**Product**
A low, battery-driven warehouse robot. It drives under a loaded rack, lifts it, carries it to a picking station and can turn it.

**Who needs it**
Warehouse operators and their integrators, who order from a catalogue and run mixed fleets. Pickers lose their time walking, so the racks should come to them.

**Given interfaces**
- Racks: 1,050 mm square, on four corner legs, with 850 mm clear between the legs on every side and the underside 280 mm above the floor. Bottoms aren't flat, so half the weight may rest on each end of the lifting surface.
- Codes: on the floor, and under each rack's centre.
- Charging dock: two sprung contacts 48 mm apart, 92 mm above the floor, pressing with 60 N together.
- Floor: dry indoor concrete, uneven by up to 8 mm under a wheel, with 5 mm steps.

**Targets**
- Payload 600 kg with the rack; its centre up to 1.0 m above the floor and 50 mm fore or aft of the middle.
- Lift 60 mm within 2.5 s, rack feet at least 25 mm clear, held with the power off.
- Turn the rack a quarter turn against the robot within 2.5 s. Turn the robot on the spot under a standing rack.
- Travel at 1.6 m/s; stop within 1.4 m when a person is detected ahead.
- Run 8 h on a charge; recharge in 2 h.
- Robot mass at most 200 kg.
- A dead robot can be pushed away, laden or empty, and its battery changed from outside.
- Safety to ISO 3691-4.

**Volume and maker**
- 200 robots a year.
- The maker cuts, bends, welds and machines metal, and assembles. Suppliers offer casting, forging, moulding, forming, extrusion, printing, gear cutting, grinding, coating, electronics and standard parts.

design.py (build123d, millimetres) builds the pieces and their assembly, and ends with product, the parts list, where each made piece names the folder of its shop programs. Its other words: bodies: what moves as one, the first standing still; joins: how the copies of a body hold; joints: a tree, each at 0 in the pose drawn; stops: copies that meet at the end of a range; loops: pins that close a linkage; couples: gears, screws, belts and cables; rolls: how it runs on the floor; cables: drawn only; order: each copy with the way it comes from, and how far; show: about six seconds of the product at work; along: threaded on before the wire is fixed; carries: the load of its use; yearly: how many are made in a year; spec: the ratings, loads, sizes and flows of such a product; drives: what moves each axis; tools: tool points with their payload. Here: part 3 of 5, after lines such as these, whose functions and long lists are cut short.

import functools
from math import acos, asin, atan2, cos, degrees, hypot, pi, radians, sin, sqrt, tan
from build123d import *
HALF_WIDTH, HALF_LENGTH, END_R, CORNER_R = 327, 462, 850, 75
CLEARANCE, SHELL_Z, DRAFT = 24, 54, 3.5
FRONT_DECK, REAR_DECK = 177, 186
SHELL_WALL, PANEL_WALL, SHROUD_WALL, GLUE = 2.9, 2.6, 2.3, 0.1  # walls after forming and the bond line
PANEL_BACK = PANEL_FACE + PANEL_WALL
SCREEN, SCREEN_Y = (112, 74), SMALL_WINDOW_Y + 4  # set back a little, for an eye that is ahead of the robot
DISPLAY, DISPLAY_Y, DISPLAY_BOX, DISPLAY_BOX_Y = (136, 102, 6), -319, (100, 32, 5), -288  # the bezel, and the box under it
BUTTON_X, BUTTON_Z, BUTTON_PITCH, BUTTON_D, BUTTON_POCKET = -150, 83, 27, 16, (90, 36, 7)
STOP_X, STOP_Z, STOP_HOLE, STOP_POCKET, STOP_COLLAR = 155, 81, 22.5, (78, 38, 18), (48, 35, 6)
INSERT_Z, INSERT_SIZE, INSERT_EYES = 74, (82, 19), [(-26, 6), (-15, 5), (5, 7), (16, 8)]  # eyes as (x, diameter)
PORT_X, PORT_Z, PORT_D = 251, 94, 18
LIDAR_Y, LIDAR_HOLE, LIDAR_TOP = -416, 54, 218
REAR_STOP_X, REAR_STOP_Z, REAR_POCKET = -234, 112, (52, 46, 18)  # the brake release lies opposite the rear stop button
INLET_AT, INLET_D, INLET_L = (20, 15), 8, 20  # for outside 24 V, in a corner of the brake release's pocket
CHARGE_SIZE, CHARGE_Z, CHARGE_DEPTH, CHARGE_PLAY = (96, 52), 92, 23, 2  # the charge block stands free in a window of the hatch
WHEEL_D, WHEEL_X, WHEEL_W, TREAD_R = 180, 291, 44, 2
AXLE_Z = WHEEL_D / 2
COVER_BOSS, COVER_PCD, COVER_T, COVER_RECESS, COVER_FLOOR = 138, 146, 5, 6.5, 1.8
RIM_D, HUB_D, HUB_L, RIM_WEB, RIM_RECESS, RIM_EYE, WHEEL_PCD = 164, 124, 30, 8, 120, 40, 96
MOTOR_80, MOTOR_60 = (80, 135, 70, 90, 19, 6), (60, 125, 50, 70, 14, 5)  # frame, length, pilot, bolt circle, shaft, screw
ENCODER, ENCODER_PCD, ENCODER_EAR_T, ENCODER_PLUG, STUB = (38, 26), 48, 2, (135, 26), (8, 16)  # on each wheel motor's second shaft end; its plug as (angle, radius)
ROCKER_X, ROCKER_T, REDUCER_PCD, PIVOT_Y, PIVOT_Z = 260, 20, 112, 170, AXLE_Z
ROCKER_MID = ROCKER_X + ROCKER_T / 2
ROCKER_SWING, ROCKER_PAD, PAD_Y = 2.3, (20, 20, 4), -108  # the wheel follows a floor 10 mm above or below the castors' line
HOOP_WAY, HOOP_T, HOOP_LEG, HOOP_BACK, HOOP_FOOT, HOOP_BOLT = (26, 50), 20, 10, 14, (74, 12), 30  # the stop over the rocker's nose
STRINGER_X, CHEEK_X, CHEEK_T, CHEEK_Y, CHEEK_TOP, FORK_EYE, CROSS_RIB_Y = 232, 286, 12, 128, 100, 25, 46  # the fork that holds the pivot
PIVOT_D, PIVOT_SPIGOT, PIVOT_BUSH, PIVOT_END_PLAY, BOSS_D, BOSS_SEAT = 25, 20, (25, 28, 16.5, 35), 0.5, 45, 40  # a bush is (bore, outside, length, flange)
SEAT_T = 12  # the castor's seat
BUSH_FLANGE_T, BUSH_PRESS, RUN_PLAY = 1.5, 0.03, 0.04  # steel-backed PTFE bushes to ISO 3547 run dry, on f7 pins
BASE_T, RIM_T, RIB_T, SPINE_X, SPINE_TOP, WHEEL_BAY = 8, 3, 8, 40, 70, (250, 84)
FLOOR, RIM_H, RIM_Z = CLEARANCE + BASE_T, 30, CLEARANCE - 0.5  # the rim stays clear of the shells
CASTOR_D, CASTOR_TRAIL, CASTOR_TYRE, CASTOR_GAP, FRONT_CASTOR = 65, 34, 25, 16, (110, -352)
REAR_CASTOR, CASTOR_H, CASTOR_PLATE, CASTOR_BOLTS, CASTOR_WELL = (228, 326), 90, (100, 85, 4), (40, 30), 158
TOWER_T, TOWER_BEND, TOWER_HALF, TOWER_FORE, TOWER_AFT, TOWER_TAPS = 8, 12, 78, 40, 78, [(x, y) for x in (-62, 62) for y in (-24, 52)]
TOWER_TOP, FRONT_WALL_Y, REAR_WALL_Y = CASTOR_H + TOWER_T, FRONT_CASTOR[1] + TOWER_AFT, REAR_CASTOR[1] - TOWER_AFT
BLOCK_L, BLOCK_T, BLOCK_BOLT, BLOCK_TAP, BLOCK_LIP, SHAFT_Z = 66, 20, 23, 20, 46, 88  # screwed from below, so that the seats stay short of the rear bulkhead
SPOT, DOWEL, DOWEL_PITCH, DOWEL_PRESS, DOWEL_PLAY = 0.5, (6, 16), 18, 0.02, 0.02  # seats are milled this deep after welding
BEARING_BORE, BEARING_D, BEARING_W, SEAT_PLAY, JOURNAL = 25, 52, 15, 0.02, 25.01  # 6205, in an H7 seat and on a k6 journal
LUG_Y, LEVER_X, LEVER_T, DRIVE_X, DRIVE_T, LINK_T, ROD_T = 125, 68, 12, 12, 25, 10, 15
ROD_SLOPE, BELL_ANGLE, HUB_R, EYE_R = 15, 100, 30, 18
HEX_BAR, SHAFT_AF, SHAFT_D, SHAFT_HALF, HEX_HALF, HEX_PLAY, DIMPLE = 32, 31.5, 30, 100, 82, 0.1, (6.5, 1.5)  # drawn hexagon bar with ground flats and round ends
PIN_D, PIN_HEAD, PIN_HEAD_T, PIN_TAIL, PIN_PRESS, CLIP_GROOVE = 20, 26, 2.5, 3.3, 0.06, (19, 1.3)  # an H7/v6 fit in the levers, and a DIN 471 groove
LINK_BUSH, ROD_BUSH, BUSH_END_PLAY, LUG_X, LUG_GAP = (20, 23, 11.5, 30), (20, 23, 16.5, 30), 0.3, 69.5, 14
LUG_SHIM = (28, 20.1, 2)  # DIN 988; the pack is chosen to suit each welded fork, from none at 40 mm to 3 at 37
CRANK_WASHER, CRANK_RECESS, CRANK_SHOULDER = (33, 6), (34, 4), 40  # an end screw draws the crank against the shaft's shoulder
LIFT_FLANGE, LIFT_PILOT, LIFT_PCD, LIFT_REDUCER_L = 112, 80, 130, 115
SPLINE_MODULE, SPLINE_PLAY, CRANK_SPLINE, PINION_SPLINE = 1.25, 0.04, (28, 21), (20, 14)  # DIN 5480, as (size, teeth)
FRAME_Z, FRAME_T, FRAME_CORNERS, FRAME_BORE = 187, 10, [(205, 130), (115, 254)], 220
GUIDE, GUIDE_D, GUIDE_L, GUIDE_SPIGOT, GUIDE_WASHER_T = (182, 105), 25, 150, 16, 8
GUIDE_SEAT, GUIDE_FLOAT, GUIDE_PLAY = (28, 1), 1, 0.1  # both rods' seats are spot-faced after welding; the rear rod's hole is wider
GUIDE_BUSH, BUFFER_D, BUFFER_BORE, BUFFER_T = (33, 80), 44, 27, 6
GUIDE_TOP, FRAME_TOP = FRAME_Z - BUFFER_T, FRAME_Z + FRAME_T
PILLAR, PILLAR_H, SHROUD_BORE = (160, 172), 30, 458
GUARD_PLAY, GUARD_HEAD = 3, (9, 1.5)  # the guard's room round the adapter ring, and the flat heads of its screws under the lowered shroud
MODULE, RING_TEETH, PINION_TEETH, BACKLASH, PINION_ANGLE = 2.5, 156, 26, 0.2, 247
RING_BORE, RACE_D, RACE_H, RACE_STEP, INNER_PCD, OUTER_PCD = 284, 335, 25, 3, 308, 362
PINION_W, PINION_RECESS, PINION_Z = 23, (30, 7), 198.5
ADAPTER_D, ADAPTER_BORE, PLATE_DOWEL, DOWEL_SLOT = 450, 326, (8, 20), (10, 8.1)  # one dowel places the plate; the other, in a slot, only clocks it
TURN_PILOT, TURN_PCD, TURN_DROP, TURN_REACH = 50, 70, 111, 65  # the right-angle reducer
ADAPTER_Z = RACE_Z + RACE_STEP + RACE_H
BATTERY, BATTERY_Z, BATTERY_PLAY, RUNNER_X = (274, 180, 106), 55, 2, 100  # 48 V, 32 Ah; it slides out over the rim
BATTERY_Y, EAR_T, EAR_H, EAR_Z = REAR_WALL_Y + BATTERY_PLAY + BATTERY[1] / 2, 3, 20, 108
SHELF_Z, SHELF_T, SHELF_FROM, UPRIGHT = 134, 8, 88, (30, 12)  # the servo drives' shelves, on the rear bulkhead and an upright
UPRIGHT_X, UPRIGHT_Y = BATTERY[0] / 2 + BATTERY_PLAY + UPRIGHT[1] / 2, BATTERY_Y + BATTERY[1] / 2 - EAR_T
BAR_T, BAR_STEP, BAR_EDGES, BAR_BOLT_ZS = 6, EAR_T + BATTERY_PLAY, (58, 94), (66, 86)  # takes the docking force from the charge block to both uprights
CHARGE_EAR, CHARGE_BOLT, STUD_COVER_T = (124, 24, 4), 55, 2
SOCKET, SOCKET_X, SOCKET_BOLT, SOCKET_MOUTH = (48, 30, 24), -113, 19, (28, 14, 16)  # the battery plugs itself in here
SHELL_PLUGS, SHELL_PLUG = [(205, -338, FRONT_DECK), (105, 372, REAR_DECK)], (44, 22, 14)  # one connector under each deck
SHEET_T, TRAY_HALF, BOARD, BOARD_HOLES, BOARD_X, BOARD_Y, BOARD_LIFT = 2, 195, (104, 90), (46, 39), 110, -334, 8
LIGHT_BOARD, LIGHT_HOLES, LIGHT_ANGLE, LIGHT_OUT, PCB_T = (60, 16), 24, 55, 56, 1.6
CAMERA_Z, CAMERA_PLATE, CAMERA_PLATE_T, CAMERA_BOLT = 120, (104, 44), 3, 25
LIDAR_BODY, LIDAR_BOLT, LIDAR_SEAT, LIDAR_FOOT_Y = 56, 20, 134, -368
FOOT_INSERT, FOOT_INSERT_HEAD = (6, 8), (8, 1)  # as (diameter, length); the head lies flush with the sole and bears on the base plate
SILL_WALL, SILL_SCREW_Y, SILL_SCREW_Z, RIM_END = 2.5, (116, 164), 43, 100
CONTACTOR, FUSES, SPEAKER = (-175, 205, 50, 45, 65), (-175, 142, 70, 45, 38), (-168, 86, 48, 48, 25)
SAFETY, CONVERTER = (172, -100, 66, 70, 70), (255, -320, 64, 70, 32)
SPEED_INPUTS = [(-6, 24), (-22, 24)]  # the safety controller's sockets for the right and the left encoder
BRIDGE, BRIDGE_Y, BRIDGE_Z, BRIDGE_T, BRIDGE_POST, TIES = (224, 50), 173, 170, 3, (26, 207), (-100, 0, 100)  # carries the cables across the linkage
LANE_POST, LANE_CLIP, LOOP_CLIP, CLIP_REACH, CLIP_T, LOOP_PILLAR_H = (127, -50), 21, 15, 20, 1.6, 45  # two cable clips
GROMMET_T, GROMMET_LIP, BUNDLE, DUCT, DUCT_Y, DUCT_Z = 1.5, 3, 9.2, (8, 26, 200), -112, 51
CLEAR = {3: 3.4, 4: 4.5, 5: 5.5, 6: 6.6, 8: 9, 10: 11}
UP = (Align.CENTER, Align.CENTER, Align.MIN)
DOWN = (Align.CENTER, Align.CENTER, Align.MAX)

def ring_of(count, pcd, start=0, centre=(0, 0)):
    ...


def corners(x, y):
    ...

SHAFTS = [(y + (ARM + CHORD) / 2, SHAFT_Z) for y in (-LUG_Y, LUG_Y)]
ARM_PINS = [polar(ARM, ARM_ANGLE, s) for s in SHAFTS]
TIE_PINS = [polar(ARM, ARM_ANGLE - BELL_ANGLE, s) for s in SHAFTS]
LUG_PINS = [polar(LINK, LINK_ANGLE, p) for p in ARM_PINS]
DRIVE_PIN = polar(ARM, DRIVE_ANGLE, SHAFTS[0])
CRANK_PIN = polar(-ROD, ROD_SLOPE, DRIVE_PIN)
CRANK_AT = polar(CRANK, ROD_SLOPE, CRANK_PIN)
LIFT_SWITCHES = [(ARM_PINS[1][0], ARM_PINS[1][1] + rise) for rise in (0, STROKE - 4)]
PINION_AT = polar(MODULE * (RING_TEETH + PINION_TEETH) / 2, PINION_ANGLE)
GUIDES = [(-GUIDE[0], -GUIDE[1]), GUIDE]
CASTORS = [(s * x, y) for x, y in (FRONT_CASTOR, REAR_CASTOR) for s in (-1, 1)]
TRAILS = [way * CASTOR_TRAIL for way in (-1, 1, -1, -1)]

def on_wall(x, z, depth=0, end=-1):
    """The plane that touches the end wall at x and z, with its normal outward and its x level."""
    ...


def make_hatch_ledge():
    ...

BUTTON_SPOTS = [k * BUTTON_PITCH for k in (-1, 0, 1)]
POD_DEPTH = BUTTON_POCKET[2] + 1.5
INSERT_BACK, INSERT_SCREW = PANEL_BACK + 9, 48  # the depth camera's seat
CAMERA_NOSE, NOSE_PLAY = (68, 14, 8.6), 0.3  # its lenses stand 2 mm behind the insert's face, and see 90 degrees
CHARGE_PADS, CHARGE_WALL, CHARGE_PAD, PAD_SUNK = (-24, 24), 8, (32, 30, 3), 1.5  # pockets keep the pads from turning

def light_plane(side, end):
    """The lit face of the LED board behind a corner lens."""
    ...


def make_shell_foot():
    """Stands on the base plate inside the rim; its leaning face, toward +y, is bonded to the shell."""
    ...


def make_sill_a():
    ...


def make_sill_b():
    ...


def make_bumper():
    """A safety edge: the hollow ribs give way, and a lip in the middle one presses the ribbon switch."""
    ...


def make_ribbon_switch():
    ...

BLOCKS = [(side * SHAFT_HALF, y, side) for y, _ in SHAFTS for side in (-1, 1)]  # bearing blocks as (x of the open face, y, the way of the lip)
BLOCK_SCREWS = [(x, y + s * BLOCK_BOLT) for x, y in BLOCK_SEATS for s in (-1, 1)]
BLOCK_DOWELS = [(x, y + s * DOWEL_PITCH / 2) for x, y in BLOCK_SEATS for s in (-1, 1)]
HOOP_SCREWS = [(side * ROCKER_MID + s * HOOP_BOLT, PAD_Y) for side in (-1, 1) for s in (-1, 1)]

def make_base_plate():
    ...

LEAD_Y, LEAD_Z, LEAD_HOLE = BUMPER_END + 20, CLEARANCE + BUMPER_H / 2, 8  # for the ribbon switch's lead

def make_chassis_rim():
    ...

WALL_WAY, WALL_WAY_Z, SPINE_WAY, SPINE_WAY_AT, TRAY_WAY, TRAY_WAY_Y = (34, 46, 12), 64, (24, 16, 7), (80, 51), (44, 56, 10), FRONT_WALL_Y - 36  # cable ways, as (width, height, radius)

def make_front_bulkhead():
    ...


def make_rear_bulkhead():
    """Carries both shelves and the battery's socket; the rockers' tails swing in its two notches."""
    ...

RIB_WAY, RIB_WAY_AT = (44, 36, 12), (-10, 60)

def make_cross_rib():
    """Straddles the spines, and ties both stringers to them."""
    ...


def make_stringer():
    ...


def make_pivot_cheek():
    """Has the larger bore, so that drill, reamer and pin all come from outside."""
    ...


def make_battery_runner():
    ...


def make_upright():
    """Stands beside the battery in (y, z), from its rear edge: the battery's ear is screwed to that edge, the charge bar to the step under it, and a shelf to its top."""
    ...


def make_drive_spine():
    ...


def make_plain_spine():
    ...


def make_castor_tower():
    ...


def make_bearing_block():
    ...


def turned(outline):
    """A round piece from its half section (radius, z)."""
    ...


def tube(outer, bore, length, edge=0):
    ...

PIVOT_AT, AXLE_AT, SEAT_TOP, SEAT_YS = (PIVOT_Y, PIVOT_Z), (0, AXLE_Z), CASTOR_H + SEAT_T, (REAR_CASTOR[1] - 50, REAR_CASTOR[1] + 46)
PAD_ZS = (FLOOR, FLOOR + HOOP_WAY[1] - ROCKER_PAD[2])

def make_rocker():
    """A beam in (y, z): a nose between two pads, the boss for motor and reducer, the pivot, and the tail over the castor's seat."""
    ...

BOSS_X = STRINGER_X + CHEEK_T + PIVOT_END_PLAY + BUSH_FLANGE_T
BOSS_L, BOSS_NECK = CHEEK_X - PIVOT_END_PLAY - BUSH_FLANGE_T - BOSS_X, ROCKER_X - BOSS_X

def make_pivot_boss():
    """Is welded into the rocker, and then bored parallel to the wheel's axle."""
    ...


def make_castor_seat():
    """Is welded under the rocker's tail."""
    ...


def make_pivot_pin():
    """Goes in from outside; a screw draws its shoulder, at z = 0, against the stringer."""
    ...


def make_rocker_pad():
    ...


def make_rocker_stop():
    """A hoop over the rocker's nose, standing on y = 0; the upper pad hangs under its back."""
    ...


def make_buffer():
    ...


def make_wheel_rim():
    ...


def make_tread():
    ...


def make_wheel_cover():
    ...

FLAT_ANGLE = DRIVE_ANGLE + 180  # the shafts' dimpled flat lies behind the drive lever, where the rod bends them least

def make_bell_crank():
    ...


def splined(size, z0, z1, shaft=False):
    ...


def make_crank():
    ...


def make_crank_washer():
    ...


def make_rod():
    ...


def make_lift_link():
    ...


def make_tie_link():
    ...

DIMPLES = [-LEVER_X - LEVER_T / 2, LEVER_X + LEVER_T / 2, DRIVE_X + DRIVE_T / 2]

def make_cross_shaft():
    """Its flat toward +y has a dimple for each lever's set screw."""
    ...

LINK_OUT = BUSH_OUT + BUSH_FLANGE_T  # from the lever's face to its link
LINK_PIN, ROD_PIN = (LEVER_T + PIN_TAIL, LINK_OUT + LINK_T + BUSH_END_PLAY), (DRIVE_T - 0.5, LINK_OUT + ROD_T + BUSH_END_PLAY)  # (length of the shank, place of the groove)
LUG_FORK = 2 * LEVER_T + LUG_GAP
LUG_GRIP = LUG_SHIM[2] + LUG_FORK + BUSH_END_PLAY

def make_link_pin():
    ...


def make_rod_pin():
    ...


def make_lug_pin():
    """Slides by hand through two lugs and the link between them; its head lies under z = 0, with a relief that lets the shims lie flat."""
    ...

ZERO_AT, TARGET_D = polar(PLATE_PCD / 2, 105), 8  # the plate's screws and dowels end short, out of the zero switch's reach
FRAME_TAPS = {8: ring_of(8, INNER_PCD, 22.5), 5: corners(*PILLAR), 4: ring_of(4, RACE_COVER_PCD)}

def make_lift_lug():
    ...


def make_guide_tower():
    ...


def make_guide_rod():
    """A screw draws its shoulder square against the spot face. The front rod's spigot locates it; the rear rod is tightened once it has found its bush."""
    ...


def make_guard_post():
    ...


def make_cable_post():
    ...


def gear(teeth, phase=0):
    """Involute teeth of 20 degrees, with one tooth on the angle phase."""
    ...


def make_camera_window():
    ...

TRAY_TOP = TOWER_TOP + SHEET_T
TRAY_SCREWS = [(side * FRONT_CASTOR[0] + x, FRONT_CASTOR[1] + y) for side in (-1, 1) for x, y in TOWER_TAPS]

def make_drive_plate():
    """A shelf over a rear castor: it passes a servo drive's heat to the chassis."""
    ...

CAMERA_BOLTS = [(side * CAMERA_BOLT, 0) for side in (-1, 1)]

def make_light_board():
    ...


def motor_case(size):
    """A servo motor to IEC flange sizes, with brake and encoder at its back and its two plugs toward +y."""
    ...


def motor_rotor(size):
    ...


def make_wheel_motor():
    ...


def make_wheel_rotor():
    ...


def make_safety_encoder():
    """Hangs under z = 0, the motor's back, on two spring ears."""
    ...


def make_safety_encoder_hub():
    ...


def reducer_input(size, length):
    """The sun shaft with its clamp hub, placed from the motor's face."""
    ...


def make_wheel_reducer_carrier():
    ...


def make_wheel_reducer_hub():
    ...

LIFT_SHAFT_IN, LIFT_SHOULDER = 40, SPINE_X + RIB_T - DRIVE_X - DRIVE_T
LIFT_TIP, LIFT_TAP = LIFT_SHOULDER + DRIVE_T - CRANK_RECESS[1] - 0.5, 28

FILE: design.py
def make_lift_reducer():
    """Its output face lies on z = 0, and the motor's at its length."""
    with BuildPart() as p:
        with BuildSketch():
            RectangleRounded(LIFT_FLANGE, LIFT_FLANGE, 6)
            with Locations(ring_of(4, LIFT_PCD, 45)):
                Circle(4, mode=Mode.SUBTRACT)
        extrude(amount=14)
        Cylinder(LIFT_PILOT / 2, 5, align=DOWN)
        Cylinder(52, LIFT_REDUCER_L - 30, align=UP)
        Cylinder(38, LIFT_REDUCER_L - 14, align=UP)
        with BuildSketch(Plane.XY.offset(LIFT_REDUCER_L)):
            RectangleRounded(MOTOR_80[0] + 2, MOTOR_80[0] + 2, 5)
            with Locations(ring_of(4, MOTOR_80[3], 45)):
                Circle(3, mode=Mode.SUBTRACT)
        extrude(amount=-14)
        add(turned([(0, -5), (CRANK_SHOULDER / 2 + 0.05, -5), (CRANK_SHOULDER / 2 + 0.05, 20), (40.1, 20), (40.1, LIFT_SHAFT_IN + 0.2), (16.55, LIFT_SHAFT_IN + 0.2), (16.55, LIFT_REDUCER_L - 9.9), (10, LIFT_REDUCER_L - 9.9), (10, LIFT_REDUCER_L - 4), (MOTOR_80[2] / 2, LIFT_REDUCER_L - 4),
                    (MOTOR_80[2] / 2, LIFT_REDUCER_L), (0, LIFT_REDUCER_L)]), mode=Mode.SUBTRACT)
    return p.part


def make_lift_reducer_shaft():
    with BuildPart() as p:
        add(turned([(0, -LIFT_SHOULDER), (CRANK_SHOULDER / 2, -LIFT_SHOULDER), (CRANK_SHOULDER / 2, 20.1), (40, 20.1), (40, LIFT_SHAFT_IN), (0, LIFT_SHAFT_IN)]))
        add(splined(CRANK_SPLINE, -LIFT_TIP, -LIFT_SHOULDER, shaft=True))
        with Locations((0, 0, -LIFT_TIP)):
            Cylinder(5, LIFT_TAP, align=UP, mode=Mode.SUBTRACT)
    return p.part


def make_turn_reducer():
    """A right-angle reducer: its output face lies on z = 0, and the motor's looks toward -x."""
    inlet = Plane((-TURN_REACH, 0, -TURN_DROP), x_dir=(0, 1, 0), z_dir=(-1, 0, 0))
    with BuildPart() as p:
        Cylinder(TURN_PILOT / 2 - 0.02, 4, align=UP)
        Cylinder(41, TURN_DROP - 30, align=DOWN)
        with Locations((0, 0, -TURN_DROP)):
            Box(76, 76, 72)
        with BuildSketch(inlet):
            RectangleRounded(MOTOR_60[0] + 2, MOTOR_60[0] + 2, 5)
        extrude(amount=-30)
        with Locations(inlet):
            Cylinder(MOTOR_60[2] / 2, 4, align=DOWN, mode=Mode.SUBTRACT)
            Cylinder(7.5, 10, align=DOWN, mode=Mode.SUBTRACT)
            with Locations((0, 0, -9.9)):
                Cylinder(14.05, TURN_REACH - 9.9, align=DOWN, mode=Mode.SUBTRACT)
            with Locations(ring_of(4, MOTOR_60[3], 45)):
                Cylinder(2.5, 12, align=DOWN, mode=Mode.SUBTRACT)
        add(turned([(0, 4), (12.55, 4), (12.55, -15), (28.1, -15), (28.1, -30.2), (12.55, -30.2), (12.55, -TURN_DROP - 15), (0, -TURN_DROP - 15)]), mode=Mode.SUBTRACT)
        with Locations(ring_of(4, TURN_PCD, 45)):
            Cylinder(3, 14, align=DOWN, mode=Mode.SUBTRACT)
    return p.part


def make_turn_reducer_shaft():
    seat = PINION_Z - FRAME_Z
    tip = seat + PINION_W - PINION_RECESS[1] - 0.5
    with BuildPart() as p:
        add(turned([(0, -TURN_DROP - 14), (12.5, -TURN_DROP - 14), (12.5, -30.1), (28, -30.1), (28, -15.1), (12.5, -15.1), (12.5, seat), (0, seat)]))
        add(splined(PINION_SPLINE, seat, tip, shaft=True))
        with Locations((0, 0, tip)):
            Hole(4, 19)
    return p.part


def make_slewing_inner_ring():
    r = RACE_D / 2
    with BuildPart() as p:
        add(turned([(RING_BORE / 2, 0), (r, 0), (r, 9), (r + 5, 14), (r, 19), (r, RACE_H), (RING_BORE / 2, RACE_H)]))
        with Locations([(x, y, RACE_H) for x, y in FRAME_TAPS[8]]):
            Hole(CLEAR[8] / 2)
    return p.part


def make_slewing_outer_ring():
    r = RACE_D / 2 + 0.1
    with BuildPart() as p:
        extrude(gear(RING_TEETH, PINION_ANGLE + 180 / RING_TEETH), RACE_H, dir=(0, 0, 1))
        add(turned([(0, 0), (r, 0), (r, 9 - RACE_STEP), (r + 5, 14 - RACE_STEP), (r, 19 - RACE_STEP), (r, RACE_H), (0, RACE_H)]), mode=Mode.SUBTRACT)
        with Locations([(x, y, RACE_H) for x, y in ring_of(12, OUTER_PCD, 15)]):
            Hole(4, 18)
    return p.part


def flanged_bush(size):
    """A wrapped PTFE bush; its flange begins at z = 0."""
    bore, outside, length, flange = size
    r = (outside + BUSH_PRESS) / 2
    return turned([(bore / 2 + 0.6, 0), (flange / 2, 0), (flange / 2, BUSH_FLANGE_T), (r, BUSH_FLANGE_T), (r, length - 0.6), (r - 0.3, length), (bore / 2, length), (bore / 2, 0.6)])


def make_guide_bush():
    return tube(GUIDE_BUSH[0] + BUSH_PRESS, GUIDE_D + GUIDE_PLAY, GUIDE_BUSH[1], 0.5)


def make_castor_plate():
    with BuildPart() as p:
        with BuildSketch(Plane.XY.offset(CASTOR_H)):
            RectangleRounded(*CASTOR_PLATE[:2], 8)
            with Locations(corners(*CASTOR_BOLTS)):
                Circle(CLEAR[8] / 2, mode=Mode.SUBTRACT)
        extrude(amount=-CASTOR_PLATE[2])
        add(turned([(0, CASTOR_H), (0, CASTOR_H - 18), (27, CASTOR_H - 18), (27, CASTOR_H - 13), (20, CASTOR_H - 13), (20, CASTOR_H)]))
    return p.part


def make_castor_fork():
    axle = (-CASTOR_TRAIL, CASTOR_D / 2)
    with BuildPart() as p:
        with BuildSketch(Plane.YZ):
            Polygon((axle[0] - 14, axle[1]), (axle[0] + 10, axle[1] - 10), (28, CASTOR_H - 23), (-30, CASTOR_H - 23), align=None)
            with Locations(axle):
                Circle(14)
                Circle(6.03, mode=Mode.SUBTRACT)
        extrude(amount=CASTOR_GAP / 2 - 0.1, both=True)
        add(turned([(0, CASTOR_H - 24), (34, CASTOR_H - 24), (34, CASTOR_H - 8.1), (20.05, CASTOR_H - 8.1), (20.05, CASTOR_H - 12.9), (27.05, CASTOR_H - 12.9), (27.05, CASTOR_H - 18.05), (0, CASTOR_H - 18.05)]))
    return p.part


def make_castor_wheels():
    with BuildPart() as p:
        with Locations([(0, 0, side * (CASTOR_GAP + CASTOR_TYRE) / 2) for side in (-1, 1)]):
            Cylinder(CASTOR_D / 2, CASTOR_TYRE)
        fillet(p.edges().filter_by(GeomType.CIRCLE), 4)
        Cylinder(6, CASTOR_GAP + 2)
    return p.part


PLUG_BAY, PLUG_BAY_AT, CHARGE_PLUG = (105, 30, 46), (72, 70), (22, 40, 14, 8)  # the plug as (diameter, length) of body and nose


def make_battery():
    """A drawer with two ears, a plug at its front, and a handle and the charging socket sunk into its back."""
    rear, (bay_x, bay_z) = BATTERY[1] / 2, PLUG_BAY_AT
    with BuildPart() as p:
        Box(*BATTERY, align=UP)
        fillet(p.edges(), 4)
        with BuildSketch(Plane.XZ.offset(-rear)):
            with Locations((0, EAR_Z - BATTERY_Z)):
                RectangleRounded(2 * UPRIGHT_X + 18, EAR_H, 4)
            with Locations([(side * UPRIGHT_X, EAR_Z - BATTERY_Z) for side in (-1, 1)]):
                Circle(CLEAR[6] / 2, mode=Mode.SUBTRACT)
        extrude(amount=EAR_T)
        with Locations((SOCKET_X, -rear, SHELF_Z + SOCKET[2] / 2 - BATTERY_Z)):
            Box(SOCKET_MOUTH[0] - 1, 2 * (BATTERY_PLAY + SOCKET_MOUTH[1] - 1), SOCKET_MOUTH[2] - 1)
        with Locations((-55, rear, bay_z)):
            Box(120, 2 * 42, 56, mode=Mode.SUBTRACT)
            with Locations((0, -8, 0)):
                Cylinder(7, 120, rotation=(0, 90, 0))
        with Locations((bay_x, rear - PLUG_BAY[1] / 2, bay_z)):
            Box(*PLUG_BAY, mode=Mode.SUBTRACT)
            Cylinder(CHARGE_PLUG[2] / 2, PLUG_BAY[0] / 2 + CHARGE_PLUG[3], rotation=(0, 90, 0), align=UP, mode=Mode.SUBTRACT)
    return p.part


def make_charge_plug():
    body, length, nose, reach = CHARGE_PLUG
    return turned([(0, -length), (body / 2 - 3, -length), (body / 2, 8 - length), (body / 2, 0), (nose / 2 + 0.01, 0), (nose / 2 + 0.01, reach - 1), (nose / 2 - 0.5, reach - 0.5), (0, reach - 0.5)])


def make_battery_socket():
    """Its mouth looks toward +y, from the origin."""
    with BuildPart() as p:
        Box(*SOCKET, align=(Align.CENTER, Align.MAX, Align.MIN))
        with Locations((0, 0, SOCKET[2] / 2)):
            Box(*SOCKET_MOUTH, align=(Align.CENTER, Align.MAX, Align.CENTER), mode=Mode.SUBTRACT)
        with Locations([(side * SOCKET_BOLT, -RIB_T / 2, SOCKET[2]) for side in (-1, 1)]):
            Hole(CLEAR[4] / 2)
    return p.part


def make_shell_socket():
    """Hangs under z = 0; the plug goes in from +y."""
    width, length, height = SHELL_PLUG
    with BuildPart() as p:
        Box(*SHELL_PLUG, align=(Align.CENTER, Align.MAX, Align.MAX))
        with Locations((0, 0, -height / 2)):
            Box(width - 6, length, height - 5, mode=Mode.SUBTRACT)
    return p.part


def make_shell_plug():
    width, length, height = SHELL_PLUG
    with BuildPart() as p:
        with Locations((0, 0, -height / 2)):
            Box(width - 6.1, length - 1, height - 5.1)
            Box(width - 2, length, height - 2, align=(Align.CENTER, Align.MIN, Align.CENTER))
    return p.part


def unit(size, fins=0):
    """A cased unit with two screw ears and a terminal strip on top."""
    _, _, length, width, height = size
    with BuildPart() as p:
        with BuildSketch():
            RectangleRounded(length + 28, 20, 5)
            with Locations((-length / 2 - 7, 0), (length / 2 + 7, 0)):
                Circle(CLEAR[4] / 2, mode=Mode.SUBTRACT)
        extrude(amount=3)
        with BuildSketch():
            RectangleRounded(length, width, 4)
        extrude(amount=height - 8)
        with Locations((0, 0, height)):
            Box(length - 10, 14, 8, align=DOWN)
        if fins:
            with Locations([((k - (fins - 1) / 2) * 8, side * (width / 4 + 5), height - 8) for k in range(fins) for side in (-1, 1)]):
                Box(2, width / 2 - 14, 6, align=UP)
    return p.part


def make_safety_controller():
    with BuildPart() as p:
        add(unit(SAFETY))
        with Locations([(x, y, SAFETY[4]) for x, y in SPEED_INPUTS]):
            Box(12, 12, 8, align=DOWN)
    return p.part


def make_speaker():
    with BuildPart() as p:
        add(unit(SPEAKER))
        Cone(21, 6, 9, align=UP, mode=Mode.SUBTRACT)
    return p.part


CASE_L, CASE_W, COMPUTER_H, DRIVE_H, PORT_PITCH, PORT_OUT = 112, 96, 42, 32, 21, 6  # computer and servo drives
CASE_Y = sum(y for _, y in TOWER_TAPS) / 4

def finned_case(height, ends, sides=()):
    """A case on the castor towers' hole pattern, with five sockets at each of these ends and three at each of these sides."""
    with BuildPart() as p:
        with BuildSketch():
            with Locations((0, CASE_Y)):
                RectangleRounded(CASE_L + 24, CASE_W, 4)
            with Locations(TOWER_TAPS):
                Circle(CLEAR[4] / 2, mode=Mode.SUBTRACT)
        extrude(amount=3)
        with Locations((0, CASE_Y, 0)):
            Box(CASE_L, CASE_W, height - 8, align=UP)
        with Locations([(8 * k - 48, CASE_Y, height) for k in range(13)]):
            Box(2.5, CASE_W, 8, align=DOWN)
        with Locations([Pos(k * PORT_PITCH, CASE_Y + end * CASE_W / 2, height / 2 - 2) for k in range(-2, 3) for end in ends]
                       + [Pos(side * CASE_L / 2, CASE_Y + k * PORT_PITCH, height / 2 - 2) * Rot(0, 0, 90) for k in range(-1, 2) for side in sides]):
            Box(17, 2 * PORT_OUT, 14)
    return p.part


def grommet(size, wall):
    """Edging for a cable way in a wall that lies on z = 0."""
    width, height, radius = size
    with BuildPart() as p:
        for grow, z, thickness in ((0, 0, wall), (GROMMET_LIP, -GROMMET_T, GROMMET_T), (GROMMET_LIP, wall, GROMMET_T)):
            with BuildSketch(Plane.XY.offset(z)):
                RectangleRounded(width + 2 * grow, height + 2 * grow, radius + grow)
                RectangleRounded(width - 2 * GROMMET_T, height - 2 * GROMMET_T, radius - GROMMET_T, mode=Mode.SUBTRACT)
            extrude(amount=thickness)
    return p.part


def make_lead_bush():
    return turned([(2, -GROMMET_T), (6, -GROMMET_T), (6, 0), (LEAD_HOLE / 2 + 0.2, 0), (LEAD_HOLE / 2 + 0.2, RIM_T - 0.2), (2, RIM_T - 0.2)])


def cable_clip(bore, screw_size):
    """A rubber-lined loop; its tab lies on z = 0, with the screw at the origin."""
    with BuildPart() as p:
        with BuildSketch(Plane.XZ):
            with Locations((-6, 0)):
                Rectangle(CLIP_REACH + 6, CLIP_T, align=Align.MIN)
            with Locations((CLIP_REACH, -bore / 2)):
                Circle(bore / 2 + CLIP_T + 0.4)
                Circle(bore / 2, mode=Mode.SUBTRACT)
        extrude(amount=6, both=True)
        Cylinder(CLEAR[screw_size] / 2, CLIP_T, align=UP, mode=Mode.SUBTRACT)
    return p.part


def make_cable_tie():
    """Round the bridge and the cables on it."""
    with BuildPart() as p:
        with BuildSketch(Plane.YZ):
            with Locations((0, (BRIDGE_T + BUNDLE) / 2)):
                RectangleRounded(BRIDGE[1] + 2.4, BRIDGE_T + BUNDLE + 2.4, 1.2)
                Rectangle(BRIDGE[1], BRIDGE_T + BUNDLE, mode=Mode.SUBTRACT)
        extrude(amount=2.4, both=True)
    return p.part


def make_cable_duct():
    """Holds the leads between the spines clear of the linkage and the floor camera's view."""
    width, height, length = DUCT
    with BuildPart() as p:
        with BuildSketch(Plane.XZ):
            Rectangle(width, height)
            Rectangle(width - 2, height - 2, mode=Mode.SUBTRACT)
        extrude(amount=length / 2, both=True)
    return p.part


def make_antenna():
    return turned([(0, -8), (3, -8), (3, 0), (7, 0), (7, 6), (5, 8), (4, 50), (0, 52)])


def make_code_camera():
    with BuildPart() as p:
        with BuildSketch():
            RectangleRounded(2 * CAMERA_BOLT + 12, 40, 4)
            with Locations(CAMERA_BOLTS):
                Circle(CLEAR[4] / 2, mode=Mode.SUBTRACT)
        extrude(amount=3)
        Box(36, 40, 28, align=UP)
        add(turned([(0, 28), (17, 28), (17, 40), (14, 40), (8, 34), (8, 38), (0, 39)]))  # ring light and lens
    return p.part


def make_lidar():
    deck, top = FRONT_DECK - LIDAR_SEAT, LIDAR_TOP - LIDAR_SEAT
    with BuildPart() as p:
        with BuildSketch():
            RectangleRounded(LIDAR_BODY, LIDAR_BODY, 6)
        extrude(amount=deck - 6)
        add(turned([(0, deck - 6), (26, deck - 6), (26, deck + 1.5), (23.5, deck + 2.5), (20.5, top), (0, top)]))
        fillet(p.edges().sort_by(Axis.Z)[-1], 2.5)
        with Locations(corners(LIDAR_BOLT, LIDAR_BOLT)):
            Cylinder(1.5, 8, align=UP, mode=Mode.SUBTRACT)
    return p.part


def make_depth_camera():
    with BuildPart() as p:
        with BuildSketch():
            RectangleRounded(2 * INSERT_SCREW + 10, 12, 3)
            with Locations((-INSERT_SCREW, 0), (INSERT_SCREW, 0)):
                Circle(1.6, mode=Mode.SUBTRACT)
        extrude(amount=-2)
        with BuildSketch():
            SlotOverall(84, 24)
        extrude(amount=-20)
        with BuildSketch():
            RectangleRounded(*CAMERA_NOSE[:2], 4)
        extrude(amount=CAMERA_NOSE[2])
    return p.part


def make_range_sensor():
    r = PORT_D / 2 - 0.1
    return turned([(0, -16), (8, -16), (8, -2.1), (12, -2.1), (12, -0.1), (r, -0.1), (r, PANEL_WALL), (r - 0.8, PANEL_WALL), (4, -2), (4, -5), (0, -5)])


def make_display():
    """Lies on z = 0, about the middle of its bezel."""
    with BuildPart() as p:
        with BuildSketch():
            RectangleRounded(*DISPLAY[:2], 8)
        extrude(amount=DISPLAY[2])
        with BuildSketch(Plane.XY.offset(DISPLAY[2])):
            with Locations((0, SCREEN_Y - DISPLAY_Y)):
                RectangleRounded(*SCREEN, 2)
        extrude(amount=-0.3, mode=Mode.SUBTRACT)
        with BuildSketch():
            with Locations((0, DISPLAY_BOX_Y - DISPLAY_Y)):
                RectangleRounded(DISPLAY_BOX[0] - 1, DISPLAY_BOX[1] - 1, 6)
        extrude(amount=-DISPLAY_BOX[2])
    return p.part


def make_push_button():
    return turned([(0, -26), (BUTTON_D / 2, -26), (BUTTON_D / 2, 0), (9.5, 0), (9, 2), (7, 2), (7, 1), (5.6, 1), (5.6, 2), (0, 2)])


def make_stop_button():
    return turned([(0, -26), (11, -26), (11, 6), (14, 6), (14, 22), (13, 23.5), (0, 24)])


def make_release_switch():
    with BuildPart() as p:
        add(turned([(0, -26), (11, -26), (11, 0), (14.5, 0), (14.5, 4), (13, 6), (0, 6)]))
        with BuildSketch(Plane.XY.offset(6)):
            SlotOverall(24, 7, rotation=90)
        extrude(amount=11)
    return p.part


def make_release_inlet():
    """A socket with a centre pin; its collar lies on z = 0."""
    r = INLET_D / 2
    return turned([(0, -INLET_L), (r, -INLET_L), (r, 0), (5.5, 0), (5.5, 2), (2.8, 2), (2.8, -9), (1, -9), (1, 1), (0, 1)])


def make_stop_collar():
    with BuildPart() as p:
        with BuildSketch():
            SlotOverall(*STOP_COLLAR[:2])
            Circle(11.1, mode=Mode.SUBTRACT)
        extrude(amount=STOP_COLLAR[2])
    return p.part


STUD_L, THIN_NUT, LUG_T, WAVE_T, LUG_REACH = 18, 2.5, 1, 0.5, 20


def make_charge_pad():
    with BuildPart() as p:
        with BuildSketch():
            RectangleRounded(*CHARGE_PAD[:2], 3)
        extrude(amount=CHARGE_PAD[2])
        Cylinder(2.5, STUD_L, align=DOWN)
    return p.part


def make_charge_lug():
    """Its barrel points along -y."""
    with BuildPart() as p:
        with BuildSketch():
            Circle(5)
            Rectangle(6, 10, align=(Align.CENTER, Align.MAX))
            Circle(2.65, mode=Mode.SUBTRACT)
        extrude(amount=LUG_T)
        with Locations((0, -8, 3)):
            Cylinder(3.1, LUG_REACH - 8, rotation=(90, 0, 0), align=UP)
    return p.part


SWITCH_L, SWITCH_GAP = 45, 1.5  # the lift's switches are set with the rear shaft in the middle of its end play
ZERO_GAP = 1.8  # the zero switch sees its steel target, but not the aluminium ring


def make_proximity_switch():
    return turned([(0, -SWITCH_L), (3.4, -SWITCH_L), (3.4, -42), (4, -42), (4, 0), (0, 0)])


# Standard parts


def hexagon(across, height, z=0):
    with BuildPart() as p:
        with BuildSketch(Plane.XY.offset(z)):
            RegularPolygon(across / 2, 6, major_radius=False)
        extrude(amount=height)
    return p.part


def screw(d, length, head, key):
    """A socket screw from its head's half section."""
    top = head[-1][1]
    with BuildPart() as p:
        add(turned([(0, -length), (0.4 * d, -length), (d / 2, 0.1 * d - length), *head, (0, top)]))
        add(hexagon(key, 0.45 * d if head[0][1] else 0.6 * top, top - (0.45 * d if head[0][1] else 0.6 * top)), mode=Mode.SUBTRACT)
    return p.part


SMALL_KEY = {3: 2, 4: 2.5, 5: 3, 6: 4, 8: 5, 10: 6}


@functools.cache
def cap_screw(d, length):
    r, key = {3: (2.75, 2.5), 4: (3.5, 3), 5: (4.25, 4), 6: (5, 5), 8: (6.5, 6), 10: (8, 8)}[d]
    return screw(d, length, [(d / 2, 0), (r, 0), (r, 0.9 * d), (r - 0.1 * d, d)], key)


@functools.cache
def button_screw(d, length):
    r, high = {3: 2.85, 4: 3.8, 5: 4.75, 6: 5.25, 8: 7, 10: 8.75}[d], 0.55 * d
    return screw(d, length, [(d / 2, 0), (r, 0), (r, 0.15 * high), (0.88 * r, 0.45 * high), (0.68 * r, 0.78 * high), (0.45 * r, high)], SMALL_KEY[d])


@functools.cache
def sunk_screw(d, length):
    return screw(d, length, [(d / 2, -0.62 * d), (1.12 * d, 0)], SMALL_KEY[d])


@functools.cache
def set_screw(d, length):
    return screw(d, length, [(d / 2, -1), (d / 2, 0)], d / 2)


def make_guard_screw():
    size, high = GUARD_HEAD
    return screw(5, 12, [(2.5, 0), (size / 2, 0), (size / 2, high)], SMALL_KEY[5])


TAPPING_SHANK = [(0, -9.5), (0.3, -9.5), (1.45, -7.2), (1.45, 0)]


def make_sill_screw():
    with BuildPart() as p:
        add(turned([*TAPPING_SHANK, (0, 0)]))
        add(hexagon(5, 2.3))
    return p.part


def make_tapping_screw():
    with BuildPart() as p:
        add(turned([*TAPPING_SHANK, (2.75, 0), (2.75, 1.4), (1.8, 2.4), (0, 2.4)]))
        with Locations((0, 0, 2.4)):
            Box(2.8, 0.6, 1.3, align=DOWN, mode=Mode.SUBTRACT)
            Box(0.6, 2.8, 1.3, align=DOWN, mode=Mode.SUBTRACT)
    return p.part


@functools.cache
def nut(d, across, height):
    with BuildPart() as p:
        add(hexagon(across, height))
        Cylinder(d / 2, height, align=UP, mode=Mode.SUBTRACT)
    return p.part


def hexagon_screw(d, length, across, height):
    with BuildPart() as p:
        add(turned([(0, -length), (0.4 * d, -length), (d / 2, 0.1 * d - length), (d / 2, 0), (0, 0)]))
        add(hexagon(across, height))
    return p.part


def hexagon_spacer(d, height):
    with BuildPart() as p:
        add(hexagon(d + 3, height))
        Cylinder(d / 2, 8, align=DOWN)
        with Locations((0, 0, height)):
            Hole(d / 2, 12)
    return p.part


def make_foot_insert():
    with BuildPart() as p:
        for size, length in (FOOT_INSERT, FOOT_INSERT_HEAD):
            Cylinder(size / 2, length, align=DOWN)
        Hole(2.5)
    return p.part


def make_circlip():
    with BuildPart() as p:
        with BuildSketch():
            Circle(12.5)
            Circle(CLIP_GROOVE[0] / 2, mode=Mode.SUBTRACT)
            Rectangle(15, 2, align=(Align.MIN, Align.CENTER), mode=Mode.SUBTRACT)
        extrude(amount=1.2)
    return p.part


def dowel(d, length):
    return turned([(0, 0), (0.4 * d, 0), (d / 2, 0.1 * d), (d / 2, length - 0.1 * d), (0.4 * d, length), (0, length)])


def make_clinch_nut():
    return turned([(2, -0.9), (2.7, -0.9), (2.7, 0), (3.95, 0), (3.95, 2), (2, 2)])


# Places. Of a pair, the first copy is on the robot's right (-x), or at its front (-y).

SIDES = (-1, 1)
FLIP = Rot(180, 0, 0)


def across(way, x, y, z, turn=0):
    """A place whose z points along +x or -x, and whose y points up until it is turned."""
    return Plane((x, y, z), x_dir=(0, way, 0), z_dir=(way, 0, 0)).location * Rot(0, 0, turn)


def on_level(spots, z):
    return [Pos(x, y, z) for x, y in spots]


def bolt_ring(place, count, pcd, start=0):
    return [place * Pos(x, y, 0) for x, y in ring_of(count, pcd, start)]


def on_axle(x, way=1):
    return [across(way * side, side * x, 0, AXLE_Z) for side in SIDES]


def handed(z, thickness):
    """A flat piece of the left side, turned over for the right."""
    return [Pos(0, 0, z + thickness) * Rot(0, 180, 0), Pos(0, 0, z)]


def in_line(x, thickness, y=0, z=0, turn=0):
    """A flat piece on each side that lies from x outward, both facing +x."""
    return [across(1, side * (x + thickness / 2) - thickness / 2, y, z, turn) for side in SIDES]


def both_sides(spots):
    return [(side * x, y) for side in SIDES for x, y in spots]


def on_pivot(x, way=1):
    return [across(way * side, side * x, *PIVOT_AT) for side in SIDES]


TOWERS = [Pos(x, y, 0) * Rot(0, 0, 180 * (y > 0)) for x, y in CASTORS]
BLOCK_PLACES = [across(way, x, y, SHAFT_Z) for x, y, way in BLOCKS]
SHELF_TOP, MOTOR_BACK = SHELF_Z + SHELF_T, ROCKER_X - MOTOR_80[1]
LIFT_FACE = SPINE_X + RIB_T
LIFT_OUT, LIFT_MOTOR = across(1, LIFT_FACE, *CRANK_AT, ROD_SLOPE), across(-1, LIFT_FACE + LIFT_REDUCER_L, *CRANK_AT, -90)
CRANK_PLACE = across(1, DRIVE_X, *CRANK_AT, ROD_SLOPE)
LEVER_OUT, LINK_MID = LEVER_X + LEVER_T, LINK_OUT + LINK_T / 2
ROD_MID, CRANK_END = DRIVE_X - LINK_OUT - ROD_T / 2, across(-1, DRIVE_X + CRANK_RECESS[1], *CRANK_AT)
# Pin joints, each on its lever's face and looking at its link
ARM_JOINTS = [across(side, side * LEVER_OUT, *at) for at in ARM_PINS for side in SIDES]
LUG_JOINTS = [across(side, side * LEVER_OUT, *at) for at in LUG_PINS for side in SIDES]
TIE_JOINTS = [across(-side, side * LEVER_X, *at) for at in TIE_PINS for side in SIDES]
ROD_JOINTS = [across(-1, DRIVE_X, *at) for at in (CRANK_PIN, DRIVE_PIN)]
LUG_HEADS = [across(-side, side * (LUG_X + LUG_FORK + LUG_SHIM[2]), *at) for at in LUG_PINS for side in SIDES]
CIRCLIPS = [at * Pos(0, 0, groove + 0.05) for joints, groove in ((ARM_JOINTS, LINK_PIN[1]), (LUG_HEADS, LUG_GRIP), (TIE_JOINTS, LINK_PIN[1]), (ROD_JOINTS, ROD_PIN[1])) for at in joints]
SET_SCREW_L = 16
LEVER_SCREWS = [across(1, x, *at, FLAT_ANGLE) * Pos(SHAFT_AF / 2 - DIMPLE[1] + SET_SCREW_L, 0, 0) * Rot(0, 90, 0) for at, xs in zip(SHAFTS, (DIMPLES, DIMPLES[:2])) for x in xs]
TURN_OUT = Pos(*PINION_AT, FRAME_Z) * Rot(0, 0, PINION_ANGLE - 180)
TURN_MOTOR = across(1, PINION_AT[0] - TURN_REACH, PINION_AT[1], FRAME_Z - TURN_DROP, 90)
PINION_WASHER_Z = PINION_Z + PINION_W - PINION_RECESS[1]
SWITCH_X = LEVER_X - PIN_TAIL - SWITCH_GAP
SWITCH_PLACES = [across(1, SWITCH_X, *at) for at in LIFT_SWITCHES] + [Pos(*ZERO_AT, ADAPTER_Z - ZERO_GAP)]
SWITCH_NUTS = [across(way, x, *at) for way, x in ((1, LIFT_FACE), (-1, SPINE_X)) for at in LIFT_SWITCHES] + [Pos(*ZERO_AT, FRAME_TOP), Pos(*ZERO_AT, FRAME_Z) * FLIP]
LIGHTS = [light_plane(side, end).location * Pos(0, 0, -PCB_T) for end in (-1, 1) for side in SIDES]
BUTTONS = [on_wall(BUTTON_X, BUTTON_Z, POD_DEPTH).location * Pos(u, 0, 0) for u in BUTTON_SPOTS]
STOPS = [on_wall(STOP_X, STOP_Z, STOP_POCKET[2]).location, on_wall(REAR_STOP_X, REAR_STOP_Z, REAR_POCKET[2], 1).location]
RELEASE = on_wall(-REAR_STOP_X, REAR_STOP_Z, REAR_POCKET[2], 1).location
PORTS = [on_wall(side * PORT_X, PORT_Z, PANEL_BACK).location for side in SIDES]
INSERT_SEAT = on_wall(0, INSERT_Z, INSERT_BACK).location
BAR_PLACE = Plane((0, UPRIGHT_Y + BAR_STEP, CHARGE_Z), x_dir=(-1, 0, 0), z_dir=(0, 1, 0)).location
CHARGE_PLACE = BAR_PLACE * Pos(0, 0, BAR_T + STUD_COVER_T)
PADS = [CHARGE_PLACE * Pos(x, 0, CHARGE_DEPTH - PAD_SUNK) for x in CHARGE_PADS]
STUDS = [at * Pos(0, 0, PAD_SUNK - CHARGE_WALL) * FLIP for at in PADS]
PLUG_PLACE = across(1, PLUG_BAY_AT[0] + PLUG_BAY[0] / 2, BATTERY_Y + (BATTERY[1] - PLUG_BAY[1]) / 2, BATTERY_Z + PLUG_BAY_AT[1])
SHELL_LINKS = [Pos(x, y, deck - SHELL_WALL - GLUE) * Rot(0, 0, 180 * (y > 0)) for x, y, deck in SHELL_PLUGS]
CONVERTERS = [(side * CONVERTER[0], CONVERTER[1]) for side in SIDES]
BOARD_Z = TOWER_TOP + BOARD_LIFT
LOOP_POST, LOOP_Z = TRAY_SCREWS[4], TRAY_TOP + LOOP_PILLAR_H
LEAD_BUSHES = [across(-end, -end * (HALF_WIDTH - RIM_T), end * LEAD_Y, LEAD_Z) for end in SIDES]

if __name__ == "__main__":
    tower, castor_plate, castor_fork, castor_wheels = make_castor_tower(), make_castor_plate(), make_castor_fork(), make_castor_wheels()
    block, inner_ring, outer_ring = make_bearing_block(), tube(33.6, BEARING_BORE, BEARING_W), tube(BEARING_D, 33.8, BEARING_W)
    rim, sill_a, sill_b, bumper, ribbon = make_chassis_rim(), make_sill_a(), make_sill_b(), make_bumper(), make_ribbon_switch()
    rocker, boss, seat, pivot_pin, pad = make_rocker(), make_pivot_boss(), make_castor_seat(), make_pivot_pin(), make_rocker_pad()
    stringer, cheek, runner, upright, ledge = make_stringer(), make_pivot_cheek(), make_battery_runner(), make_upright(), make_hatch_ledge()
    pivot_bush, rod_bush, block_dowel, plate_dowel, pivot_washer, rod_washer = flanged_bush(PIVOT_BUSH), flanged_bush(ROD_BUSH), dowel(*DOWEL), dowel(*PLATE_DOWEL), tube(30, 10.5, 2.5), tube(20, 11, GUIDE_WASHER_T)
    pivot_screw, rocker_stop, charge_lug, wave_washer = hexagon_screw(10, 20, 16, 6.4), make_rocker_stop(), make_charge_lug(), tube(10, 5.3, WAVE_T)
    shell_socket, shell_plug, sill_screw, guard_screw = make_shell_socket(), make_shell_plug(), make_sill_screw(), make_guard_screw()
    wheel_motor, wheel_rotor, sun = make_wheel_motor(), make_wheel_rotor(), reducer_input(MOTOR_80, 49.8)
    encoder, encoder_hub, lug_shim = make_safety_encoder(), make_safety_encoder_hub(), tube(*LUG_SHIM)
    carrier, hub, wheel_rim, tread, cover = make_wheel_reducer_carrier(), make_wheel_reducer_hub(), make_wheel_rim(), make_tread(), make_wheel_cover()
    shaft, bell_crank, lift_link, tie_link, lug = make_cross_shaft(), make_bell_crank(), make_lift_link(), make_tie_link(), make_lift_lug()
    link_pin, rod_pin, lug_pin, bush, circlip, buffer = make_link_pin(), make_rod_pin(), make_lug_pin(), flanged_bush(LINK_BUSH), make_circlip(), make_buffer()
    guide_tower, bushing, guide_rod, post, pillar = make_guide_tower(), make_guide_bush(), make_guide_rod(), make_guard_post(), hexagon_spacer(5, PILLAR_H)
    servo_drive, drive_plate, converter, camera, switch, antenna = finned_case(DRIVE_H, SIDES), make_drive_plate(), unit(CONVERTER, 7), make_code_camera(), make_proximity_switch(), make_antenna()
    light_board, foot, tapping_screw, clinch_nut, standoff = make_light_board(), make_shell_foot(), make_tapping_screw(), make_clinch_nut(), tube(4.2, 3, BOARD_LIFT)
    button, button_ring, stop_button, stop_collar = make_push_button(), tube(13.9, 11.3, 1.2), make_stop_button(), make_stop_collar()
    window_pane, range_sensor, charge_pad, insert = make_camera_window(), make_range_sensor(), make_charge_pad(), make_foot_insert()
    cable_post, cable_tie, lead_bush, foot_washer, foot_screw = make_cable_post(), make_cable_tie(), make_lead_bush(), tube(10, 5.3, 1), hexagon_screw(5, 16, 8, 3.5)
    assembly = Compound(children=[
        Pos(0, 0, CLEARANCE) * make_base_plate(),  # Base plate-1
        across(1, SPINE_X, 0, 0) * make_drive_spine(),  # Drive spine-1
        across(1, -SPINE_X - RIB_T, 0, 0) * make_plain_spine(),  # Plain spine-1
        Pos(0, FRONT_WALL_Y + RIB_T, FLOOR) * Rot(90, 0, 0) * make_front_bulkhead(),  # Front bulkhead-1
        Pos(0, REAR_WALL_Y, FLOOR) * Rot(90, 0, 0) * make_rear_bulkhead(),  # Rear bulkhead-1
        Pos(0, CROSS_RIB_Y + RIB_T, FLOOR) * Rot(90, 0, 0) * make_cross_rib(),  # Cross rib-1
        *[at * stringer for at in in_line(STRINGER_X, CHEEK_T)],  # Stringer
        *[at * cheek for at in in_line(CHEEK_X, CHEEK_T)],  # Pivot cheek
        *[at * runner for at in in_line(RUNNER_X, RIB_T, (REAR_WALL_Y + UPRIGHT_Y) / 2, FLOOR)],  # Battery runner
        *[at * upright for at in in_line(UPRIGHT_X - UPRIGHT[1] / 2, UPRIGHT[1], UPRIGHT_Y)],  # Upright
        *[at * tower for at in TOWERS[:2]],  # Castor tower
        *[Rot(0, 0, turn) * rim for turn in (0, 180)],  # Chassis rim
        *[at * castor_plate for at in on_level(CASTORS, 0)],  # Castor plate
        *[at * Rot(0, 0, 180 * (trail > 0)) * castor_fork for at, trail in zip(on_level(CASTORS, 0), TRAILS)],  # Castor fork
        *[across(1, x, y + trail, CASTOR_D / 2) * castor_wheels for (x, y), trail in zip(CASTORS, TRAILS)],  # Castor wheels
        *[at * Pos(x, y, CASTOR_H - CASTOR_PLATE[2]) * FLIP * cap_screw(8, 12) for at in TOWERS for x, y in corners(*CASTOR_BOLTS)],  # Castor screw
        Pos(0, FRONT_WALL_Y + RIB_T, WALL_WAY_Z) * Rot(90, 0, 0) * grommet(WALL_WAY, RIB_T),  # Bulkhead grommet-1
        across(1, -SPINE_X - RIB_T, *SPINE_WAY_AT) * grommet(SPINE_WAY, RIB_T),  # Spine grommet-1
        Pos(RIB_WAY_AT[0], CROSS_RIB_Y + RIB_T, RIB_WAY_AT[1]) * Rot(90, 0, 0) * grommet(RIB_WAY, RIB_T),  # Rib grommet-1
        Pos(DUCT[0] / 2 - SPINE_X, DUCT_Y, DUCT_Z) * make_cable_duct(),  # Cable duct-1
        *[at * lead_bush for at in LEAD_BUSHES],  # Lead bush
        *[Rot(0, 0, turn) * sill_a for turn in (0, 180)],  # Sill A
        *[Rot(0, 0, turn) * sill_b for turn in (180, 0)],  # Sill B
        *[across(-side, side * (HALF_WIDTH - RIM_T), end * y, SILL_SCREW_Z) * sill_screw for side in SIDES for end in SIDES for y in SILL_SCREW_Y],  # Sill screw
        *[Rot(0, 0, turn) * ribbon for turn in (0, 180)],  # Ribbon switch
        *[Rot(0, 0, turn) * bumper for turn in (0, 180)],  # Bumper
        *[at * block for at in BLOCK_PLACES],  # Bearing block
        *[at * outer_ring for at in BLOCK_PLACES],  # Bearing outer ring
        *[at * inner_ring for at in BLOCK_PLACES],  # Bearing inner ring
        *[at * FLIP * button_screw(8, 25) for at in on_level(BLOCK_SCREWS, CLEARANCE)],  # Block screw
        *[at * block_dowel for at in on_level(BLOCK_DOWELS, CLEARANCE + 0.5)],  # Block dowel
        *[at * rocker for at in in_line(ROCKER_X, ROCKER_T)],  # Rocker
        *[at * boss for at in on_pivot(BOSS_X)],  # Pivot boss
        *[at * seat for at in handed(CASTOR_H, SEAT_T)],  # Castor seat
        *[at * pivot_bush for at in on_pivot(BOSS_X - BUSH_FLANGE_T) + on_pivot(BOSS_X + BOSS_L + BUSH_FLANGE_T, -1)],  # Pivot bush
        *[at * pivot_pin for at in on_pivot(STRINGER_X + CHEEK_T, -1)],  # Pivot pin
        *[at * pivot_washer for at in on_pivot(STRINGER_X, -1)],  # Pivot washer
        *[at * pivot_screw for at in on_pivot(STRINGER_X - 2.5, -1)],  # Pivot screw
        *[Pos(side * ROCKER_MID, PAD_Y, z) * pad for side in SIDES for z in PAD_ZS],  # Rocker pad
        *[Pos(side * ROCKER_MID, PAD_Y + HOOP_T / 2, FLOOR) * Rot(90, 0, 0) * rocker_stop for side in SIDES],  # Rocker stop

        *[at * cap_screw(6, 20) for at in on_level(HOOP_SCREWS, FLOOR + HOOP_FOOT[1])],  # Rocker stop screw
        *[at * buffer for at in on_level(GUIDES, GUIDE_TOP)],  # Buffer
        *[at * wheel_motor for at in on_axle(ROCKER_X)],  # Wheel motor
        *[at * wheel_rotor for at in on_axle(ROCKER_X)],  # Wheel rotor
        *[at * encoder for at in on_axle(MOTOR_BACK)],  # Safety encoder
        *[at * encoder_hub for at in on_axle(MOTOR_BACK)],  # Safety encoder hub
        *[at * button_screw(3, 8) for face in on_axle(MOTOR_BACK - ENCODER_EAR_T, -1) for at in bolt_ring(face, 2, ENCODER_PCD)],  # Encoder screw
        *[at * sun for at in on_axle(ROCKER_X)],  # Wheel reducer sun
        *[at * carrier for at in on_axle(ROCKER_X + ROCKER_T)],  # Wheel reducer carrier
        *[at * hub for at in on_axle(WHEEL_X)],  # Wheel reducer hub
        *[at * cap_screw(8, 30) for face in on_axle(ROCKER_X, -1) for at in bolt_ring(face, 6, REDUCER_PCD)],  # Carrier screw
        *[at * cap_screw(6, 20) for face in (*on_axle(ROCKER_X - 8, -1), LIFT_MOTOR * Pos(0, 0, -8) * FLIP) for at in bolt_ring(face, 4, MOTOR_80[3], 45)],  # Motor screw
        *[at * wheel_rim for at in on_axle(WHEEL_X)],  # Wheel rim
        *[at * tread for at in on_axle(WHEEL_X)],  # Tread
        *[at * button_screw(8, 16) for face in on_axle(WHEEL_X + HUB_L + RIM_WEB) for at in bolt_ring(face, 6, WHEEL_PCD)],  # Wheel screw
        *[at * cover for at in on_axle(WHEEL_X + WHEEL_W)],  # Wheel cover
        *[at * button_screw(3, 8) for face in on_axle(WHEEL_X + WHEEL_W + COVER_FLOOR) for at in bolt_ring(face, 12, COVER_PCD, 15)],  # Cover screw
        across(1, LIFT_FACE, *CRANK_AT) * make_lift_reducer(),  # Lift reducer-1
        LIFT_OUT * make_lift_reducer_shaft(),  # Lift reducer shaft-1
        LIFT_MOTOR * reducer_input(MOTOR_80, LIFT_REDUCER_L - LIFT_SHAFT_IN - 0.4),  # Lift reducer sun-1
        LIFT_MOTOR * motor_case(MOTOR_80),  # Lift motor-1
        LIFT_MOTOR * motor_rotor(MOTOR_80),  # Lift rotor-1
        *[at * cap_screw(8, 20) for at in bolt_ring(across(-1, SPINE_X, *CRANK_AT), 4, LIFT_PCD, 45)],  # Lift reducer screw
        CRANK_PLACE * make_crank(),  # Crank-1
        CRANK_END * make_crank_washer(),  # Crank washer-1
        CRANK_END * Pos(0, 0, CRANK_WASHER[1]) * sunk_screw(10, 30),  # Crank screw-1
        across(1, ROD_MID - ROD_T / 2, *CRANK_PIN, ROD_SLOPE) * make_rod(),  # Rod-1
        *[across(1, 0, *at, FLAT_ANGLE - 90) * shaft for at in SHAFTS],  # Cross shaft
